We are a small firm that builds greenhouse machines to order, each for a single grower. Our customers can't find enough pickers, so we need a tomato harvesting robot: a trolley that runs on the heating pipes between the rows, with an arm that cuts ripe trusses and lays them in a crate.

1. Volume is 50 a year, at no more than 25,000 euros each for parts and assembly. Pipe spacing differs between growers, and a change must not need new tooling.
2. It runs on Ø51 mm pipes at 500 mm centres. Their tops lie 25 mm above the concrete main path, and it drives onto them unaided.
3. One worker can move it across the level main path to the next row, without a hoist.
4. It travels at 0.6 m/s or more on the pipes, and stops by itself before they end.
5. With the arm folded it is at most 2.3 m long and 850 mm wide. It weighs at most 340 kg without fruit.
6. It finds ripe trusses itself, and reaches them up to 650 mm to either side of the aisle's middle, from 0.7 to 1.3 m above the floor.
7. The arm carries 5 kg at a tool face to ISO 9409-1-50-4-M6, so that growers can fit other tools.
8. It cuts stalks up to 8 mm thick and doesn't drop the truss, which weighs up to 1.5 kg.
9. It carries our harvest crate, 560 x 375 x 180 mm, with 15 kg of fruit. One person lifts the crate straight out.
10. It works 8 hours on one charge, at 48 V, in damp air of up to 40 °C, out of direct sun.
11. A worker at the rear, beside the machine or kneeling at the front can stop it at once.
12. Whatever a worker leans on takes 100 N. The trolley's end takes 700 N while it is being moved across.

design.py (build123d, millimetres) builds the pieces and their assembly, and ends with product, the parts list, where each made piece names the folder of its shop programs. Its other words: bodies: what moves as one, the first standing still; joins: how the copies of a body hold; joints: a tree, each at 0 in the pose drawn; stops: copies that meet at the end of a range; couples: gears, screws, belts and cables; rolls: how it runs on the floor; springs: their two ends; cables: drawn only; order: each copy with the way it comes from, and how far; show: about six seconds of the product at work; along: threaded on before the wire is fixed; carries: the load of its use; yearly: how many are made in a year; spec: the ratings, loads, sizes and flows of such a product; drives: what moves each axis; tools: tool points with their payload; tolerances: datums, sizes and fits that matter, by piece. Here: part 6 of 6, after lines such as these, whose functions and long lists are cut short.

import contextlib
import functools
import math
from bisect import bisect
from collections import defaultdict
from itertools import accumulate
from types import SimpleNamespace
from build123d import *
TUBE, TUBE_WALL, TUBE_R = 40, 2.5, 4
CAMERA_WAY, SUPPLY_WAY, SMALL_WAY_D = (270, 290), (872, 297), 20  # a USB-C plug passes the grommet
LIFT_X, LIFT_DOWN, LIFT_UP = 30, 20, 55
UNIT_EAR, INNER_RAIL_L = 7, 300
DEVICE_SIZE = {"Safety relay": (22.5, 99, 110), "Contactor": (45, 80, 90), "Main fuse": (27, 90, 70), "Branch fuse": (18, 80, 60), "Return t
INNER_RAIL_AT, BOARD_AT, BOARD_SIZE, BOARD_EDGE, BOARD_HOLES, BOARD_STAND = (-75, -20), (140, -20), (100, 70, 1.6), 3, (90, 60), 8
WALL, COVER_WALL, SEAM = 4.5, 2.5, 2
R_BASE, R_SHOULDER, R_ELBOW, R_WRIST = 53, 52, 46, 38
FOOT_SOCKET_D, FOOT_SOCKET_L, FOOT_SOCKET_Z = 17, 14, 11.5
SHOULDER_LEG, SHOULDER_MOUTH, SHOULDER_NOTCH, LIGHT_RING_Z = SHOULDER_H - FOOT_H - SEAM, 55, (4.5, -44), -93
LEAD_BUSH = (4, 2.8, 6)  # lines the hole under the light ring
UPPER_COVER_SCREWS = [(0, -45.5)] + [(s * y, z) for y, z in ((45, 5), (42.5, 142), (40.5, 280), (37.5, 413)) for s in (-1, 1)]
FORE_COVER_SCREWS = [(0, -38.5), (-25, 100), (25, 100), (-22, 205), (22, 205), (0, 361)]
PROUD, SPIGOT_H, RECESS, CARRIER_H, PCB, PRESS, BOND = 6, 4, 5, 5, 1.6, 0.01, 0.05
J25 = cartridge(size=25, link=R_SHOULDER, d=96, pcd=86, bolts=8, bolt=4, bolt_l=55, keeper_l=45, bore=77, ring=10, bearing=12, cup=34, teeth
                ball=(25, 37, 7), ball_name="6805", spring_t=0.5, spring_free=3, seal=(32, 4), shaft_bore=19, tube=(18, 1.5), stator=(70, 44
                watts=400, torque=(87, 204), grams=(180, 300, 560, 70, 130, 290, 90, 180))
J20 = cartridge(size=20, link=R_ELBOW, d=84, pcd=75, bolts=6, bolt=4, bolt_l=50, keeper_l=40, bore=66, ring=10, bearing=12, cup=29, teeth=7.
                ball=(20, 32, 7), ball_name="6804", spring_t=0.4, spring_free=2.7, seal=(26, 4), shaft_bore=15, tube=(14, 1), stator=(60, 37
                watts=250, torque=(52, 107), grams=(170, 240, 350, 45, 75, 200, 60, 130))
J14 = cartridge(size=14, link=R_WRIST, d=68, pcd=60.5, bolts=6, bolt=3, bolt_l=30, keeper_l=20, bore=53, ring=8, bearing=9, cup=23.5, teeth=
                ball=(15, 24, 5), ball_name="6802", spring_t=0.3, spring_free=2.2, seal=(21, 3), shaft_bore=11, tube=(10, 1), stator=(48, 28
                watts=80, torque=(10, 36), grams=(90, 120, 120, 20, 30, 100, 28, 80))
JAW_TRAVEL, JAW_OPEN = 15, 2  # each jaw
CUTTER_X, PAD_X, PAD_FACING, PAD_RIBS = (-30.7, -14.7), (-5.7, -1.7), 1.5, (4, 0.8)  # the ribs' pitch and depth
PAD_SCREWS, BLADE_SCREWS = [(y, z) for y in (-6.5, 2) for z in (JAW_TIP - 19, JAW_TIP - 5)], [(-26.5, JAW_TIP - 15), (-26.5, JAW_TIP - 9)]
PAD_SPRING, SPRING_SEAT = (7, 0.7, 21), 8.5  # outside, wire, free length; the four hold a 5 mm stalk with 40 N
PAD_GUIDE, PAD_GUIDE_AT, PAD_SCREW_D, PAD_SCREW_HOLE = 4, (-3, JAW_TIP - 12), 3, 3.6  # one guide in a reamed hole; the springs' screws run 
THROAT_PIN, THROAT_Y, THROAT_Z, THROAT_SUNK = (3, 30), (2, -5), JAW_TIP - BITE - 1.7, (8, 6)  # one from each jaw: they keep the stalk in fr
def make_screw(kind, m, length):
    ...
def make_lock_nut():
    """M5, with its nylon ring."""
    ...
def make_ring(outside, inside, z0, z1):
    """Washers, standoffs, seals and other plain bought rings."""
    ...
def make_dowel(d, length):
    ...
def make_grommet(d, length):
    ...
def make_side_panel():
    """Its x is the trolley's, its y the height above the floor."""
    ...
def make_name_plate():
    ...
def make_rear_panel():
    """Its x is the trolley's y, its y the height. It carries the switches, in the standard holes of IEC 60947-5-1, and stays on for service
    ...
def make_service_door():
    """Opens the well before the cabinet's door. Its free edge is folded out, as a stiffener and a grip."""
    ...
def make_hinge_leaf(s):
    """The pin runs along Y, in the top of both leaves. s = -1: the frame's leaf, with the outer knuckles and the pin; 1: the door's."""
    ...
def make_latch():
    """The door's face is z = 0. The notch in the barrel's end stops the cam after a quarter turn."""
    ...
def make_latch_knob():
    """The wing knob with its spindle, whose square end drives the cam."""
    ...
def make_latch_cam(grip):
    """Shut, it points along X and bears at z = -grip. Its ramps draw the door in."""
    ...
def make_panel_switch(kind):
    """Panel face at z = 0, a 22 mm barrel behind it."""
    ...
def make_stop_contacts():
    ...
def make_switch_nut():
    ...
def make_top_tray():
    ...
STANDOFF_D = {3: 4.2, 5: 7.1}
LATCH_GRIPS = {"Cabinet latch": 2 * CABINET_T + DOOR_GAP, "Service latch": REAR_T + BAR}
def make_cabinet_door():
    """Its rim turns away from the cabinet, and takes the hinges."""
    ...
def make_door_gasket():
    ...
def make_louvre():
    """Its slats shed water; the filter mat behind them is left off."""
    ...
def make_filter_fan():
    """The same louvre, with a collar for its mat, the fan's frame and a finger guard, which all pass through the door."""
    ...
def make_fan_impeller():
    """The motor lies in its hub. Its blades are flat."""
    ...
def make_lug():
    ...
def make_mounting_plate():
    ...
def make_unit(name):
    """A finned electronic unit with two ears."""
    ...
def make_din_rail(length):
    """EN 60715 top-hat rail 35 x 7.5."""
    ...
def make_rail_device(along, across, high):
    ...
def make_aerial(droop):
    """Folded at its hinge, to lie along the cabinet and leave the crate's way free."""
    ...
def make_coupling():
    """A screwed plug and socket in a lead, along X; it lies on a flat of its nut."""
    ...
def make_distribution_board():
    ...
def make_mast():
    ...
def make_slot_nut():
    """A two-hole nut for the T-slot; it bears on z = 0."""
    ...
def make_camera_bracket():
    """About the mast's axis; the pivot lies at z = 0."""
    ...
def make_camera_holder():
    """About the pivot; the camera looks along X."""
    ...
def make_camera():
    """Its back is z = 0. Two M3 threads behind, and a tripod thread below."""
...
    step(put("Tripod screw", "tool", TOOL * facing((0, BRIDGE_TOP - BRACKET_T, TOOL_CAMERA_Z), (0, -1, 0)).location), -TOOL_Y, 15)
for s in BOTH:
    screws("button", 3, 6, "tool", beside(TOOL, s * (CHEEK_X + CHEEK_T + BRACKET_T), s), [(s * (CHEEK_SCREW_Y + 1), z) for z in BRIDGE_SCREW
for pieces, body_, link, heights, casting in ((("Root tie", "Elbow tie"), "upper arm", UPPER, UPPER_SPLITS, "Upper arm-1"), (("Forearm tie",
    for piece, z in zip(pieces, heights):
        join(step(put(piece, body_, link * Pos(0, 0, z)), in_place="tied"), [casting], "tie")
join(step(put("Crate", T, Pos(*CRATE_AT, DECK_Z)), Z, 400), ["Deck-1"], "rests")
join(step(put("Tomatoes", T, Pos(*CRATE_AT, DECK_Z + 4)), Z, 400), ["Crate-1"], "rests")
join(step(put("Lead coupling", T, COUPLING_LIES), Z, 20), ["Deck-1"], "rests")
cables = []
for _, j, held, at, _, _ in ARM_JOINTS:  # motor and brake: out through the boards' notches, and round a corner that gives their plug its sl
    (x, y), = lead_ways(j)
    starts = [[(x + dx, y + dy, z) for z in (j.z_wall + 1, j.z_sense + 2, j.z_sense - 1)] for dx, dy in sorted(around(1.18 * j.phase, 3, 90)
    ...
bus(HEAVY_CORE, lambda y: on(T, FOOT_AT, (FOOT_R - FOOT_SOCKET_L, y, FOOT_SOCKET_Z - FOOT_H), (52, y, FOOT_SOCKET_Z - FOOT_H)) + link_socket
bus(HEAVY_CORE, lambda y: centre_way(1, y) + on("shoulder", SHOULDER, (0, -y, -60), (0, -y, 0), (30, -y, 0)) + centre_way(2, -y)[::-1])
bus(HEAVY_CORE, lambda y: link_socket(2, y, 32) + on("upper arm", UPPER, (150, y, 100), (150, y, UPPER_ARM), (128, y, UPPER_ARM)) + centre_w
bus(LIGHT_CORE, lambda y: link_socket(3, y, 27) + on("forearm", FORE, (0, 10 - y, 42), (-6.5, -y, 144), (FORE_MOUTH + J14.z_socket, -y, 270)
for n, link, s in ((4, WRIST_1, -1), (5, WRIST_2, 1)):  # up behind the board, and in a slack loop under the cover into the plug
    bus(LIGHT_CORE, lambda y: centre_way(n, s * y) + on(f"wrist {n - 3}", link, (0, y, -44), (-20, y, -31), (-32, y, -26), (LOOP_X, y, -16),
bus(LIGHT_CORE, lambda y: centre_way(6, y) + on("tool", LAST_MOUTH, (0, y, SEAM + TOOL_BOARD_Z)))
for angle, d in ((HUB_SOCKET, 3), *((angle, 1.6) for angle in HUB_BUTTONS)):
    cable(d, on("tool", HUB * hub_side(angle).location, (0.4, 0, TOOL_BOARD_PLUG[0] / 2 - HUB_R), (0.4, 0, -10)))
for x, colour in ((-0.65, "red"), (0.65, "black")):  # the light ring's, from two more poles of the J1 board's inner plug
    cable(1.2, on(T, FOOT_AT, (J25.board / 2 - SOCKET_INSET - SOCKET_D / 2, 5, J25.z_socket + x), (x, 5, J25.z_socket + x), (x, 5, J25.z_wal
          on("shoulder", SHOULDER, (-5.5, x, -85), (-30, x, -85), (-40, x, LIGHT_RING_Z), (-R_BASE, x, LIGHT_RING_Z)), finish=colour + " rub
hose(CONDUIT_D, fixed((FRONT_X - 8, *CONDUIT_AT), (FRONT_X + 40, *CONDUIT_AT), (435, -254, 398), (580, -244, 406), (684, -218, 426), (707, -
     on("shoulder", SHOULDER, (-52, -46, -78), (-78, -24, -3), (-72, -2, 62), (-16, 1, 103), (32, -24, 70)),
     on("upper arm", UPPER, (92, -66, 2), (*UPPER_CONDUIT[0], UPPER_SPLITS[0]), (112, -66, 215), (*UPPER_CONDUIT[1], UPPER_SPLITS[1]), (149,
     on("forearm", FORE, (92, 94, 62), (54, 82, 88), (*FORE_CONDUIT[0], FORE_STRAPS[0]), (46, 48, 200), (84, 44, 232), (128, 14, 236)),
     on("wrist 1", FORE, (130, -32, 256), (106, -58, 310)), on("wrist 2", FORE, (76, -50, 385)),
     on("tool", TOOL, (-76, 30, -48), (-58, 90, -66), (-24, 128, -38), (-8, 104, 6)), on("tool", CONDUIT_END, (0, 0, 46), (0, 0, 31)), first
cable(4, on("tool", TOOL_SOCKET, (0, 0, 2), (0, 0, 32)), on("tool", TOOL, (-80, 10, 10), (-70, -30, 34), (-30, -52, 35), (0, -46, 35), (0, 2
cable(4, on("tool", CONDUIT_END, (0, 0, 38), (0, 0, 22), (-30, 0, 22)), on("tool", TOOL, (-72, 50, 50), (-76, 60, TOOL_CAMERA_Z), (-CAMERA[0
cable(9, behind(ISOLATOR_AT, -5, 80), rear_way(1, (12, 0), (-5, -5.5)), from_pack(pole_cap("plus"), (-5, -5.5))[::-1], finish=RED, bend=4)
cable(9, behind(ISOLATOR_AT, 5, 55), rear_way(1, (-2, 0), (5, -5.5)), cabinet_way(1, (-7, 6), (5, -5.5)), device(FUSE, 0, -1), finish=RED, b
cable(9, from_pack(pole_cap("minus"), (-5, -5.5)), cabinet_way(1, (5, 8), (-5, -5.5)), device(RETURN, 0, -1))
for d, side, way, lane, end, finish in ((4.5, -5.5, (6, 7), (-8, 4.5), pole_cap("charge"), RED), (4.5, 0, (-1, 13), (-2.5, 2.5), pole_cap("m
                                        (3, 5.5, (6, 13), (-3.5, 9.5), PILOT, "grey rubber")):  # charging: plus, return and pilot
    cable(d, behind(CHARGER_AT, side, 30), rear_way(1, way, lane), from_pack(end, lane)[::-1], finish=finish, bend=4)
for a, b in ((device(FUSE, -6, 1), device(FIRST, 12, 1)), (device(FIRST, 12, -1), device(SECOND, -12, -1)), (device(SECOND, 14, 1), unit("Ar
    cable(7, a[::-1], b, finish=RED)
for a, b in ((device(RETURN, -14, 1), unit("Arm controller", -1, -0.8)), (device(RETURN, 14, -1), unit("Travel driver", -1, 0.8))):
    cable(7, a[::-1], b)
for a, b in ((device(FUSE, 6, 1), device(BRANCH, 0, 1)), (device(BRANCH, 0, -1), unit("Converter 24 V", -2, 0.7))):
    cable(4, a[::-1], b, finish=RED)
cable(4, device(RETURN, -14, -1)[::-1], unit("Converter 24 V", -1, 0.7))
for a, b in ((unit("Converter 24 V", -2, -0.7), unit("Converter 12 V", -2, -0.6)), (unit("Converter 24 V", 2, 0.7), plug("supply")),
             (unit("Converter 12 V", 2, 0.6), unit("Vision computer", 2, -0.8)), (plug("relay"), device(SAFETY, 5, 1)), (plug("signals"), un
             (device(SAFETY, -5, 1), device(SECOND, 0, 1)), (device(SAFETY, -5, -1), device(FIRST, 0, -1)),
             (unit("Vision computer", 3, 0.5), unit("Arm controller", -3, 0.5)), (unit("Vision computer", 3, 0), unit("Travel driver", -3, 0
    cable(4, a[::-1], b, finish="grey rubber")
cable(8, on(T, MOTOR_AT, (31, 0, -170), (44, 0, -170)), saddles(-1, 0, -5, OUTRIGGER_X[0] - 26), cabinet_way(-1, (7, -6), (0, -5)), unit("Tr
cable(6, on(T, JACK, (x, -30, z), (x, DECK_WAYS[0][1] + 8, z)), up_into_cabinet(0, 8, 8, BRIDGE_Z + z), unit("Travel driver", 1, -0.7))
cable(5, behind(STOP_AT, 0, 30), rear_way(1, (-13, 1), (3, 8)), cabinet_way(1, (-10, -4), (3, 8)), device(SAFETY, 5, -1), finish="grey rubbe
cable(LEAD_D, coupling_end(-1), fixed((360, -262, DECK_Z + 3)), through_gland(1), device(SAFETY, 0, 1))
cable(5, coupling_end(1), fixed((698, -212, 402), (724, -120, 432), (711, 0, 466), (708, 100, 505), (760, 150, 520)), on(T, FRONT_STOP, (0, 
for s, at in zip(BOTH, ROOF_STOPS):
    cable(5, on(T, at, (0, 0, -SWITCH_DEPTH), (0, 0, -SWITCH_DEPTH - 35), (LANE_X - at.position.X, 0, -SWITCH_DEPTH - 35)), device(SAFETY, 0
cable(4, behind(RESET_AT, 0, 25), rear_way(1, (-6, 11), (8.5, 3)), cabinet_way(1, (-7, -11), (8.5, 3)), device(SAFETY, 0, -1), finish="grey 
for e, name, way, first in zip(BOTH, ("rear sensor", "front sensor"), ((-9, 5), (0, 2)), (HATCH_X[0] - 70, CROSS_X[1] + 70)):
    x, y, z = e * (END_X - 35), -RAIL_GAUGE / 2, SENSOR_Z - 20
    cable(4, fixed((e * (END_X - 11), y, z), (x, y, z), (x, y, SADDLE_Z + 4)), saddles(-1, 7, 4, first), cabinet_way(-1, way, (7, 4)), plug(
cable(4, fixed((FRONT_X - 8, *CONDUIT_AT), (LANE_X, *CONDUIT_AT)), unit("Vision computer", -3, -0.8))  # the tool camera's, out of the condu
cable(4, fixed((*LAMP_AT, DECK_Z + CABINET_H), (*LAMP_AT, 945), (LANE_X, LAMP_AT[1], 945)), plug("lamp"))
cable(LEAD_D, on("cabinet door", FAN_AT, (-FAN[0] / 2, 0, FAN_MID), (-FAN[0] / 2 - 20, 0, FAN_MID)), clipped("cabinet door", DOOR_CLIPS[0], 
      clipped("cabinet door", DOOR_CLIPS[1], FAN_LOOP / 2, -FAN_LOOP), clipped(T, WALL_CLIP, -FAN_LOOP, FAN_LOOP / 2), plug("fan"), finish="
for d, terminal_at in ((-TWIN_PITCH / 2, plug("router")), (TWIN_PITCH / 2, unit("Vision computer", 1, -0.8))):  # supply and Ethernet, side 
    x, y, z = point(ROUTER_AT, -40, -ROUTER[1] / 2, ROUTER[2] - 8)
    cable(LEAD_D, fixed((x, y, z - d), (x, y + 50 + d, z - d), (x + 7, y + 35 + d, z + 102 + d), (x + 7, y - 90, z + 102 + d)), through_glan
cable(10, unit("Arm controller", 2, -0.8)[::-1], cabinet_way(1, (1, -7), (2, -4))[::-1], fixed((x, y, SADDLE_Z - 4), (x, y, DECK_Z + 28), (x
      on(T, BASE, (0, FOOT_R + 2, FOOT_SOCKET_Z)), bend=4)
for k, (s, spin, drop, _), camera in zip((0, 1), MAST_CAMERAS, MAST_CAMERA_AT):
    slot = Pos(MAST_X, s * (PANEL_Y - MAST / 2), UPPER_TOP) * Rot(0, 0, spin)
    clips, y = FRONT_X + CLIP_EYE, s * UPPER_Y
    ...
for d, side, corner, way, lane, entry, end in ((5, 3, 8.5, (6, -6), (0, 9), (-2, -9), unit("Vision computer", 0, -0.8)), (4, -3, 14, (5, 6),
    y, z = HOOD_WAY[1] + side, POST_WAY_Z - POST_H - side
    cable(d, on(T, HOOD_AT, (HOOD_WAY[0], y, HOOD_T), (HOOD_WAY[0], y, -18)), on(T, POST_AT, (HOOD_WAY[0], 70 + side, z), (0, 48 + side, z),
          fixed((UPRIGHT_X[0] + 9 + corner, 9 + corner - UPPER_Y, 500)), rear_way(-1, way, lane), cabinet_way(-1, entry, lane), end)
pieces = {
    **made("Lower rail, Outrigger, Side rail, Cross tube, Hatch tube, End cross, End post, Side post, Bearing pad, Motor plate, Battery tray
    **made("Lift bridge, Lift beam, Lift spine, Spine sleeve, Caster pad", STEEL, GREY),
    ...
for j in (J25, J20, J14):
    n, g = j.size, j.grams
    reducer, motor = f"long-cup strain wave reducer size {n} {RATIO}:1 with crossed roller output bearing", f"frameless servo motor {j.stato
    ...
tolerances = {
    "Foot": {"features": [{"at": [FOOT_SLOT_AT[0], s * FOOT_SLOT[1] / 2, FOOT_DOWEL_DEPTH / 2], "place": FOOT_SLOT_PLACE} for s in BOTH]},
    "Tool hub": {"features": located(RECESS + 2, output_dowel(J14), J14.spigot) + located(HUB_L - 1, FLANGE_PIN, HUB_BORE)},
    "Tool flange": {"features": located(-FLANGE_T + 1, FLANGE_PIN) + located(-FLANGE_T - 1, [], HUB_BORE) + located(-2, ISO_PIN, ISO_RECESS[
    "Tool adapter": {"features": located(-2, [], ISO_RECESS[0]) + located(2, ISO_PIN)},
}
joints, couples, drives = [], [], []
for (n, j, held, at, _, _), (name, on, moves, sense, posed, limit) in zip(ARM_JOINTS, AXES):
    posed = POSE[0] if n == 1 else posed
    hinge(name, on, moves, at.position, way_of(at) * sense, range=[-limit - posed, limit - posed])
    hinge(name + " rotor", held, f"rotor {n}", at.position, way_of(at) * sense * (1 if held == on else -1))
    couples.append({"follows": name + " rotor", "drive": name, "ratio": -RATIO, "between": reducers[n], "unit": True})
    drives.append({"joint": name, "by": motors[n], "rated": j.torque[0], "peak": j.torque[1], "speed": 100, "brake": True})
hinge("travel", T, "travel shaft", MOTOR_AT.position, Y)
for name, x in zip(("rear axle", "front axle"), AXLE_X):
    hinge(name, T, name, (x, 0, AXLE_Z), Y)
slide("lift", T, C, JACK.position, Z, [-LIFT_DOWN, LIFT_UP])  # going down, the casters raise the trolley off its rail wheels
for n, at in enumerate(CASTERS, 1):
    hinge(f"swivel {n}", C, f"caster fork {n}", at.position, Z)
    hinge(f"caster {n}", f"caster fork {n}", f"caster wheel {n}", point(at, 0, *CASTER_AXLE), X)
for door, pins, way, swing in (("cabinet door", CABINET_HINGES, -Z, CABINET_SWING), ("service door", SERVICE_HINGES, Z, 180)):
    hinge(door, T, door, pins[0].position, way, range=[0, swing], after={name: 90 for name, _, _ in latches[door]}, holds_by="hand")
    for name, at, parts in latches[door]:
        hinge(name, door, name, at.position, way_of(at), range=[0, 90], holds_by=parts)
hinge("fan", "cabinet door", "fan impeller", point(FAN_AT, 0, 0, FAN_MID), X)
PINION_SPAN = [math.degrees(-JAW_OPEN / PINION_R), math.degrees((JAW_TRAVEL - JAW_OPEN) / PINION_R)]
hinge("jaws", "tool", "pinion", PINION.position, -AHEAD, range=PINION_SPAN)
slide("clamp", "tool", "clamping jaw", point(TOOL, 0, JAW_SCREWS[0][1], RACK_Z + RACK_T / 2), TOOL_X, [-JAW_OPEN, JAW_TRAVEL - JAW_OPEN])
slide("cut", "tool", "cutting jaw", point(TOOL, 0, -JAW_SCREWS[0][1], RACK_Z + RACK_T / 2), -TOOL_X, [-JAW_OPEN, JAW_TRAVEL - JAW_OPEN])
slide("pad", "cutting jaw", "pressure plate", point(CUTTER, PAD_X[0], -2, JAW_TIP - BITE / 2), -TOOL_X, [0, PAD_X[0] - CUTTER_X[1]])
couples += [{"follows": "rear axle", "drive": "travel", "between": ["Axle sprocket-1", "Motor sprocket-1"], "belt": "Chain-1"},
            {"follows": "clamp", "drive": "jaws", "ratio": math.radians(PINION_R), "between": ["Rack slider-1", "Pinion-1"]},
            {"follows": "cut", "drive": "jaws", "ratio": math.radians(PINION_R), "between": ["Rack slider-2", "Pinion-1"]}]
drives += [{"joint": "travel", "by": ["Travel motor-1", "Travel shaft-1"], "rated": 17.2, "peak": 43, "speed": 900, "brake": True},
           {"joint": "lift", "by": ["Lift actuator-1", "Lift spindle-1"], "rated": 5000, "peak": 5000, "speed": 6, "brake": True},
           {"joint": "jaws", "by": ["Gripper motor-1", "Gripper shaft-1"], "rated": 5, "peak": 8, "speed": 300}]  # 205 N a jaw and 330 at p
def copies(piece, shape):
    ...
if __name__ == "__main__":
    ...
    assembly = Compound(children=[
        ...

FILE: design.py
        *copies("Screen post", make_screen_post()),  # Screen post
        *copies("Post cap", make_post_cap()),  # Post cap
        *copies("Lug", make_lug()),  # Lug
        *copies("Mounting plate", make_mounting_plate()),  # Mounting plate
        *copies("Board standoff", make_ring(STANDOFF_D[3], 3, 0, BOARD_STAND)),  # Board standoff
        *copies("Distribution board", make_distribution_board()),  # Distribution board
        *copies("Long top-hat rail", make_din_rail(INNER_RAIL_L)),  # Long top-hat rail
        *copies("Safety relay", make_rail_device(*DEVICE_SIZE["Safety relay"])),  # Safety relay
        *copies("Contactor", make_rail_device(*DEVICE_SIZE["Contactor"])),  # Contactor
        *copies("Main fuse", make_rail_device(*DEVICE_SIZE["Main fuse"])),  # Main fuse
        *copies("Branch fuse", make_rail_device(*DEVICE_SIZE["Branch fuse"])),  # Branch fuse
        *copies("Return terminal", make_rail_device(*DEVICE_SIZE["Return terminal"])),  # Return terminal
        *copies("Vision computer", make_unit("Vision computer")),  # Vision computer
        *copies("Arm controller", make_unit("Arm controller")),  # Arm controller
        *copies("Travel driver", make_unit("Travel driver")),  # Travel driver
        *copies("Converter 24 V", make_unit("Converter 24 V")),  # Converter 24 V
        *copies("Converter 12 V", make_unit("Converter 12 V")),  # Converter 12 V
        *copies("Cabinet door", make_cabinet_door()),  # Cabinet door
        *copies("Door gasket", make_door_gasket()),  # Door gasket
        *copies("Hinge frame leaf", make_hinge_leaf(-1)),  # Hinge frame leaf
        *copies("Hinge door leaf", make_hinge_leaf(1)),  # Hinge door leaf
        *copies("Cabinet latch", make_latch()),  # Cabinet latch
        *copies("Cabinet latch knob", make_latch_knob()),  # Cabinet latch knob
        *copies("Cabinet latch cam", make_latch_cam(LATCH_GRIPS["Cabinet latch"])),  # Cabinet latch cam
        *copies("Service latch", make_latch()),  # Service latch
        *copies("Service latch knob", make_latch_knob()),  # Service latch knob
        *copies("Service latch cam", make_latch_cam(LATCH_GRIPS["Service latch"])),  # Service latch cam
        *copies("Louvre", make_louvre()),  # Louvre
        *copies("Filter fan", make_filter_fan()),  # Filter fan
        *copies("Fan impeller", make_fan_impeller()),  # Fan impeller
        *copies("Mast", make_mast()),  # Mast
        *copies("Slot nut", make_slot_nut()),  # Slot nut
        *copies("Camera bracket", make_camera_bracket()),  # Camera bracket
        *copies("Camera holder", make_camera_holder()),  # Camera holder
        *copies("Camera", make_camera()),  # Camera
        *copies("Lock nut M5", make_lock_nut()),  # Lock nut M5
        *copies("Post grommet", make_grommet(SMALL_WAY_D, TUBE_WALL + 2)),  # Post grommet
        *copies("Screen cheek", make_screen_cheek()),  # Screen cheek
        *copies("Screen hood", make_screen_hood()),  # Screen hood
        *copies("Screen yoke", make_screen_yoke()),  # Screen yoke
        *copies("Screen", make_screen()),  # Screen
        *copies("Star knob", make_star_knob()),  # Star knob
        *copies("Top tray", make_top_tray()),  # Top tray
        *copies("Rear panel", make_rear_panel()),  # Rear panel
        *copies("Service door", make_service_door()),  # Service door
        *copies("Stop button", make_panel_switch("stop")),  # Stop button
        *copies("Stop contacts", make_stop_contacts()),  # Stop contacts
        *copies("Switch nut", make_switch_nut()),  # Switch nut
        *copies("Reset button", make_panel_switch("reset")),  # Reset button
        *copies("Isolator", make_panel_switch("isolator")),  # Isolator
        *copies("Charging socket", make_panel_switch("socket")),  # Charging socket
        *copies("Side panel", make_side_panel()),  # Side panel
        *copies("Name plate", make_name_plate()),  # Name plate
        *copies("Cable clip", make_cable_clip()),  # Cable clip
        *copies("Pedestal base", make_pedestal_base()),  # Pedestal base
        *copies("Pillar", make_pillar()),  # Pillar
        *copies("Pedestal top", make_pedestal_top()),  # Pedestal top
        *copies("Apron", make_apron()),  # Apron
        *copies("Washer M8", make_ring(16, 8.4, 0, 1.6)),  # Washer M8
        *copies("Dowel 6x16", make_dowel(6, 16)),  # Dowel 6x16
        *copies("Foot", make_foot()),  # Foot
        *copies("Foot socket", make_socket(FOOT_SOCKET_D, FOOT_SOCKET_L)),  # Foot socket
        *copies("Motor cup 25", make_motor_cup(J25)),  # Motor cup 25
        *copies("Stator 25", make_stator(J25)),  # Stator 25
        *copies("Preload spring 25", make_preload_spring(J25)),  # Preload spring 25
        *copies("Rotor shaft 25", make_rotor_shaft(J25)),  # Rotor shaft 25
        *copies("Tail bush 25", make_tail_bush(J25)),  # Tail bush 25
        *copies("Rotor 25", make_rotor(J25)),  # Rotor 25
        *copies("Ball bearing inner 25", make_ball_ring(J25, False)),  # Ball bearing inner 25
        *copies("Ball bearing outer 25", make_ball_ring(J25, True)),  # Ball bearing outer 25
        *copies("Front plate 25", make_front_plate(J25)),  # Front plate 25
        *copies("Shaft seal 25", make_shaft_seal(J25)),  # Shaft seal 25
        *copies("Wave generator 25", make_wave_generator(J25)),  # Wave generator 25
        *copies("Inner seal 25", make_inner_seal(J25)),  # Inner seal 25
        *copies("Flexspline 25", make_flexspline(J25)),  # Flexspline 25
        *copies("Output ring 25", make_output_ring(J25)),  # Output ring 25
        *copies("Circular spline 25", make_circular_spline(J25)),  # Circular spline 25
        *copies("Output bearing 25", make_bearing_outer(J25)),  # Output bearing 25
        *copies("Brake disc 25", make_brake_disc(J25)),  # Brake disc 25
        *copies("Brake 25", make_brake(J25)),  # Brake 25
        *copies("Motor encoder ring 25", make_motor_encoder(J25)),  # Motor encoder ring 25
        *copies("Centre tube 25", make_centre_tube(J25)),  # Centre tube 25
        *copies("Board carrier 25", make_board_carrier(J25)),  # Board carrier 25
        *copies("Encoder board 25", make_encoder_board(J25)),  # Encoder board 25
        *copies("Output encoder ring 25", make_output_encoder(J25)),  # Output encoder ring 25
        *copies("Drive board 25", make_drive_board(J25)),  # Drive board 25
        *copies("Dowel 4x10", make_dowel(4, 10)),  # Dowel 4x10
        *copies("Seam seal 25", make_seam_seal(J25)),  # Seam seal 25
        *copies("Shoulder", make_shoulder()),  # Shoulder
        *copies("Lead bush", make_ring(*LEAD_BUSH[:2], -LEAD_BUSH[2], 0)),  # Lead bush
        *copies("Light ring", make_ring(2 * R_BASE + 1.6, 2 * R_BASE + BOND, LIGHT_RING_Z - 2, LIGHT_RING_Z + 2)),  # Light ring
        *copies("Blanking plug", make_blanking_plug()),  # Blanking plug
        *copies("Upper arm", make_upper_arm()),  # Upper arm
        *copies("Forearm", make_forearm()),  # Forearm
        *copies("Motor cup 20", make_motor_cup(J20)),  # Motor cup 20
        *copies("Stator 20", make_stator(J20)),  # Stator 20
        *copies("Preload spring 20", make_preload_spring(J20)),  # Preload spring 20
        *copies("Rotor shaft 20", make_rotor_shaft(J20)),  # Rotor shaft 20
        *copies("Tail bush 20", make_tail_bush(J20)),  # Tail bush 20
        *copies("Rotor 20", make_rotor(J20)),  # Rotor 20
        *copies("Ball bearing inner 20", make_ball_ring(J20, False)),  # Ball bearing inner 20
        *copies("Ball bearing outer 20", make_ball_ring(J20, True)),  # Ball bearing outer 20
        *copies("Front plate 20", make_front_plate(J20)),  # Front plate 20
        *copies("Shaft seal 20", make_shaft_seal(J20)),  # Shaft seal 20
        *copies("Wave generator 20", make_wave_generator(J20)),  # Wave generator 20
        *copies("Inner seal 20", make_inner_seal(J20)),  # Inner seal 20
        *copies("Flexspline 20", make_flexspline(J20)),  # Flexspline 20
        *copies("Output ring 20", make_output_ring(J20)),  # Output ring 20
        *copies("Circular spline 20", make_circular_spline(J20)),  # Circular spline 20
        *copies("Output bearing 20", make_bearing_outer(J20)),  # Output bearing 20
        *copies("Brake disc 20", make_brake_disc(J20)),  # Brake disc 20
        *copies("Brake 20", make_brake(J20)),  # Brake 20
        *copies("Motor encoder ring 20", make_motor_encoder(J20)),  # Motor encoder ring 20
        *copies("Centre tube 20", make_centre_tube(J20)),  # Centre tube 20
        *copies("Board carrier 20", make_board_carrier(J20)),  # Board carrier 20
        *copies("Encoder board 20", make_encoder_board(J20)),  # Encoder board 20
        *copies("Output encoder ring 20", make_output_encoder(J20)),  # Output encoder ring 20
        *copies("Drive board 20", make_drive_board(J20)),  # Drive board 20
        *copies("Seam seal 20", make_seam_seal(J20)),  # Seam seal 20
        *copies("Motor cup 14", make_motor_cup(J14)),  # Motor cup 14
        *copies("Stator 14", make_stator(J14)),  # Stator 14
        *copies("Preload spring 14", make_preload_spring(J14)),  # Preload spring 14
        *copies("Rotor shaft 14", make_rotor_shaft(J14)),  # Rotor shaft 14
        *copies("Tail bush 14", make_tail_bush(J14)),  # Tail bush 14
        *copies("Rotor 14", make_rotor(J14)),  # Rotor 14
        *copies("Ball bearing inner 14", make_ball_ring(J14, False)),  # Ball bearing inner 14
        *copies("Ball bearing outer 14", make_ball_ring(J14, True)),  # Ball bearing outer 14
        *copies("Front plate 14", make_front_plate(J14)),  # Front plate 14
        *copies("Shaft seal 14", make_shaft_seal(J14)),  # Shaft seal 14
        *copies("Wave generator 14", make_wave_generator(J14)),  # Wave generator 14
        *copies("Inner seal 14", make_inner_seal(J14)),  # Inner seal 14
        *copies("Flexspline 14", make_flexspline(J14)),  # Flexspline 14
        *copies("Output ring 14", make_output_ring(J14)),  # Output ring 14
        *copies("Circular spline 14", make_circular_spline(J14)),  # Circular spline 14
        *copies("Output bearing 14", make_bearing_outer(J14)),  # Output bearing 14
        *copies("Brake disc 14", make_brake_disc(J14)),  # Brake disc 14
        *copies("Brake 14", make_brake(J14)),  # Brake 14
        *copies("Motor encoder ring 14", make_motor_encoder(J14)),  # Motor encoder ring 14
        *copies("Centre tube 14", make_centre_tube(J14)),  # Centre tube 14
        *copies("Board carrier 14", make_board_carrier(J14)),  # Board carrier 14
        *copies("Encoder board 14", make_encoder_board(J14)),  # Encoder board 14
        *copies("Output encoder ring 14", make_output_encoder(J14)),  # Output encoder ring 14
        *copies("Drive board 14", make_drive_board(J14)),  # Drive board 14
        *copies("Dowel 3x10", make_dowel(3, 10)),  # Dowel 3x10
        *copies("Seam seal 14", make_seam_seal(J14)),  # Seam seal 14
        *copies("Wrist", make_wrist()),  # Wrist
        *copies("Wrist gasket", make_notch_gasket(wrist_body, wrist_notch)),  # Wrist gasket
        *copies("Wrist cover", make_wrist_cover()),  # Wrist cover
        *copies("Shoulder gasket", make_notch_gasket(shoulder_body, shoulder_notch)),  # Shoulder gasket
        *copies("Shoulder cover", make_shoulder_cover()),  # Shoulder cover
        *copies("Upper arm gasket", make_rim_gasket(upper_crown, UPPER_FACE, UPPER_COVER_WALL, UPPER_COVER_SCREWS)),  # Upper arm gasket
        *copies("Upper arm root cover", make_upper_cover(0)),  # Upper arm root cover
        *copies("Upper arm long cover", make_upper_cover(1)),  # Upper arm long cover
        *copies("Elbow cover", make_upper_cover(2)),  # Elbow cover
        *copies("Forearm gasket", make_rim_gasket(forearm_body, FORE_FACE, COVER_WALL, FORE_COVER_SCREWS)),  # Forearm gasket
        *copies("Forearm root cover", make_forearm_cover(0)),  # Forearm root cover
        *copies("Forearm end cover", make_forearm_cover(1)),  # Forearm end cover
        *copies("Tool hub", make_tool_hub()),  # Tool hub
        *copies("Teach button", make_button()),  # Teach button
        *copies("Tool socket", make_socket(7, 10)),  # Tool socket
        *copies("Tool flange", make_tool_flange()),  # Tool flange
        *copies("Tool board", make_tool_board()),  # Tool board
        *copies("Tool adapter", make_tool_adapter()),  # Tool adapter
        *copies("Change plate", make_change_plate()),  # Change plate
        *copies("Conduit end", make_conduit_end()),  # Conduit end
        *copies("Gripper base", make_gripper_base()),  # Gripper base
        *copies("Gripper motor", make_gripper_motor()),  # Gripper motor
        *copies("Gripper shaft", make_gripper_shaft()),  # Gripper shaft
        *copies("Pinion", make_pinion()),  # Pinion
        *copies("Rack slider", make_rack_slider()),  # Rack slider
        *copies("Jaw sleeve", make_jaw_sleeve()),  # Jaw sleeve
        *copies("Retainer", make_retainer()),  # Retainer
        *copies("Cutting jaw", make_cutting_jaw()),  # Cutting jaw
        *copies("Pad spring", make_pad_spring()),  # Pad spring
        *copies("Pressure plate", make_pressure_plate()),  # Pressure plate
        *copies("Pad screw", make_pad_screw(PAD_SCREW_D, 2)),  # Pad screw
        *copies("Pad guide", make_pad_screw(PAD_GUIDE, 3)),  # Pad guide
        *copies("Pad facing", make_pad_facing()),  # Pad facing
        *copies("Blade", make_blade()),  # Blade
        *copies("Clamping jaw", make_clamping_jaw()),  # Clamping jaw
        *copies("Anvil", make_anvil()),  # Anvil
        *copies("Throat pin", make_dowel(*THROAT_PIN)),  # Throat pin
        *copies("Connecting plate", make_connecting_plate()),  # Connecting plate
        *copies("Camera bridge", make_camera_bridge()),  # Camera bridge
        *copies("Tripod screw", make_tripod_screw()),  # Tripod screw
        *copies("Root tie", make_upper_tie(0)),  # Root tie
        *copies("Elbow tie", make_upper_tie(1)),  # Elbow tie
        *copies("Forearm tie", make_forearm_tie(0)),  # Forearm tie
        *copies("Wrist tie", make_forearm_tie(1)),  # Wrist tie
        *copies("Crate", make_crate()),  # Crate
        *copies("Tomatoes", make_tomatoes()),  # Tomatoes
        *copies("Aerial", make_aerial(0)),  # Aerial
        *copies("Side aerial", make_aerial(40)),  # Side aerial
        *copies("Lead coupling", make_coupling()),  # Lead coupling
        *copies("Button screw M3x10", make_screw("button", 3, 10)),  # Button screw M3x10
        *copies("Button screw M3x6", make_screw("button", 3, 6)),  # Button screw M3x6
        *copies("Button screw M4x10", make_screw("button", 4, 10)),  # Button screw M4x10
        *copies("Button screw M4x12", make_screw("button", 4, 12)),  # Button screw M4x12
        *copies("Button screw M4x16", make_screw("button", 4, 16)),  # Button screw M4x16
        *copies("Button screw M4x6", make_screw("button", 4, 6)),  # Button screw M4x6
        *copies("Button screw M4x8", make_screw("button", 4, 8)),  # Button screw M4x8
        *copies("Button screw M5x10", make_screw("button", 5, 10)),  # Button screw M5x10
        *copies("Button screw M5x12", make_screw("button", 5, 12)),  # Button screw M5x12
        *copies("Button screw M5x16", make_screw("button", 5, 16)),  # Button screw M5x16
        *copies("Button screw M5x8", make_screw("button", 5, 8)),  # Button screw M5x8
        *copies("Button screw M6x10", make_screw("button", 6, 10)),  # Button screw M6x10
        *copies("Cap screw M10x30", make_screw("cap", 10, 30)),  # Cap screw M10x30
        *copies("Cap screw M10x50", make_screw("cap", 10, 50)),  # Cap screw M10x50
        *copies("Cap screw M2.5x10", make_screw("cap", 2.5, 10)),  # Cap screw M2.5x10
        *copies("Cap screw M2.5x12", make_screw("cap", 2.5, 12)),  # Cap screw M2.5x12
        *copies("Cap screw M2.5x20", make_screw("cap", 2.5, 20)),  # Cap screw M2.5x20
        *copies("Cap screw M2.5x6", make_screw("cap", 2.5, 6)),  # Cap screw M2.5x6
        *copies("Cap screw M3x10", make_screw("cap", 3, 10)),  # Cap screw M3x10
        *copies("Cap screw M3x12", make_screw("cap", 3, 12)),  # Cap screw M3x12
        *copies("Cap screw M3x20", make_screw("cap", 3, 20)),  # Cap screw M3x20
        *copies("Cap screw M3x30", make_screw("cap", 3, 30)),  # Cap screw M3x30
        *copies("Cap screw M3x40", make_screw("cap", 3, 40)),  # Cap screw M3x40
        *copies("Cap screw M3x45", make_screw("cap", 3, 45)),  # Cap screw M3x45
        *copies("Cap screw M3x6", make_screw("cap", 3, 6)),  # Cap screw M3x6
        *copies("Cap screw M3x8", make_screw("cap", 3, 8)),  # Cap screw M3x8
        *copies("Cap screw M4x12", make_screw("cap", 4, 12)),  # Cap screw M4x12
        *copies("Cap screw M4x30", make_screw("cap", 4, 30)),  # Cap screw M4x30
        *copies("Cap screw M4x50", make_screw("cap", 4, 50)),  # Cap screw M4x50
        *copies("Cap screw M4x55", make_screw("cap", 4, 55)),  # Cap screw M4x55
        *copies("Cap screw M5x12", make_screw("cap", 5, 12)),  # Cap screw M5x12
        *copies("Cap screw M5x16", make_screw("cap", 5, 16)),  # Cap screw M5x16
        *copies("Cap screw M6x12", make_screw("cap", 6, 12)),  # Cap screw M6x12
        *copies("Cap screw M6x16", make_screw("cap", 6, 16)),  # Cap screw M6x16
        *copies("Cap screw M6x20", make_screw("cap", 6, 20)),  # Cap screw M6x20
        *copies("Cap screw M8x20", make_screw("cap", 8, 20)),  # Cap screw M8x20
        *copies("Cap screw M8x25", make_screw("cap", 8, 25)),  # Cap screw M8x25
        *copies("Cap screw M8x30", make_screw("cap", 8, 30)),  # Cap screw M8x30
        *copies("Cap screw M8x45", make_screw("cap", 8, 45)),  # Cap screw M8x45
        *copies("Cap screw M8x65", make_screw("cap", 8, 65)),  # Cap screw M8x65
        *copies("Flat screw M4x10", make_screw("flat", 4, 10)),  # Flat screw M4x10
        *copies("Flat screw M4x16", make_screw("flat", 4, 16)),  # Flat screw M4x16
        *copies("Flat screw M6x25", make_screw("flat", 6, 25)),  # Flat screw M6x25
        *copies("Flat screw M8x30", make_screw("flat", 8, 30)),  # Flat screw M8x30
        *copies("Set screw M5x5", make_screw("set", 5, 5)),  # Set screw M5x5
        *copies("Set screw M6x10", make_screw("set", 6, 10)),  # Set screw M6x10
        *copies("Set screw M6x12", make_screw("set", 6, 12)),  # Set screw M6x12
    ])

product = {
    "name": "Tomato harvesting robot",
    "yearly": 50,
    "pieces": pieces,
    "bodies": dict(bodies),
    "joins": joins,  # pressed dowels and centring sleeves (m6), keys, clinch nuts and standoffs are drawn at their holes' size, and the thread locker on every screw in a tapped hole is left off
    "joints": joints,  # the cameras' pivots and the screen's tilt are set once, and clamped by lock nut and star knob; they stand fixed here
    "couples": couples,
    "drives": drives,
    "stops": [{"joint": "clamp", "at": JAW_TRAVEL - JAW_OPEN, "between": ["Clamping jaw-1", "Retainer-1"]}, {"joint": "cut", "at": JAW_TRAVEL - JAW_OPEN, "between": ["Cutting jaw-1", "Retainer-1"]},
              {"joint": "cut", "at": -JAW_OPEN, "between": ["Blade-1", "Anvil-1"]}],
    "springs": [{"copy": f"Pad spring-{n}", "from": ["cutting jaw", point(CUTTER, CUTTER_X[1] - SPRING_SEAT, *s)], "to": ["pressure plate", point(CUTTER, PAD_X[0], *s)]} for n, s in enumerate(PAD_SCREWS, 1)],
    "rolls": {"along": [1, 0, 0], "wheels": [["rear axle", "Rail wheel-1"], ["rear axle", "Rail wheel-2"], ["front axle", "Rail wheel-3"], ["front axle", "Rail wheel-4"]], "driven_by": "rear axle"},
    "tools": [{"on": "Tool flange-1", "at": point(TOOL, 0, 0, 0), "payload_kg": 5}],
    "tolerances": tolerances,
    "cables": cables,
    "order": order,
    "show": [{"move": {"lift": LIFT_UP}, "seconds": 0.5},
             {"move": {"travel": 200}, "seconds": 1},
             {"move": {"J2": 40, "J3": -35, "J4": 25, "jaws": PINION_SPAN[1]}, "seconds": 1.3},
             {"move": {"jaws": PINION_SPAN[0]}, "seconds": 0.5},
             {"move": {"J1": -70, "J2": 35, "J3": 10, "J4": -35, "J5": 15, "J6": 30}, "seconds": 1.6},
             {"move": {"jaws": PINION_SPAN[1]}, "seconds": 0.5},
             {"move": {"J1": 0, "J2": 0, "J3": 0, "J4": 0, "J5": 0, "J6": 0, "jaws": 0}, "seconds": 1.4}],
    "carries": [{"on": ["Crate-1"], "newtons": 200}],
    "spec": {"grams": 275000, "volts": 48, "run_hours": 8},
}
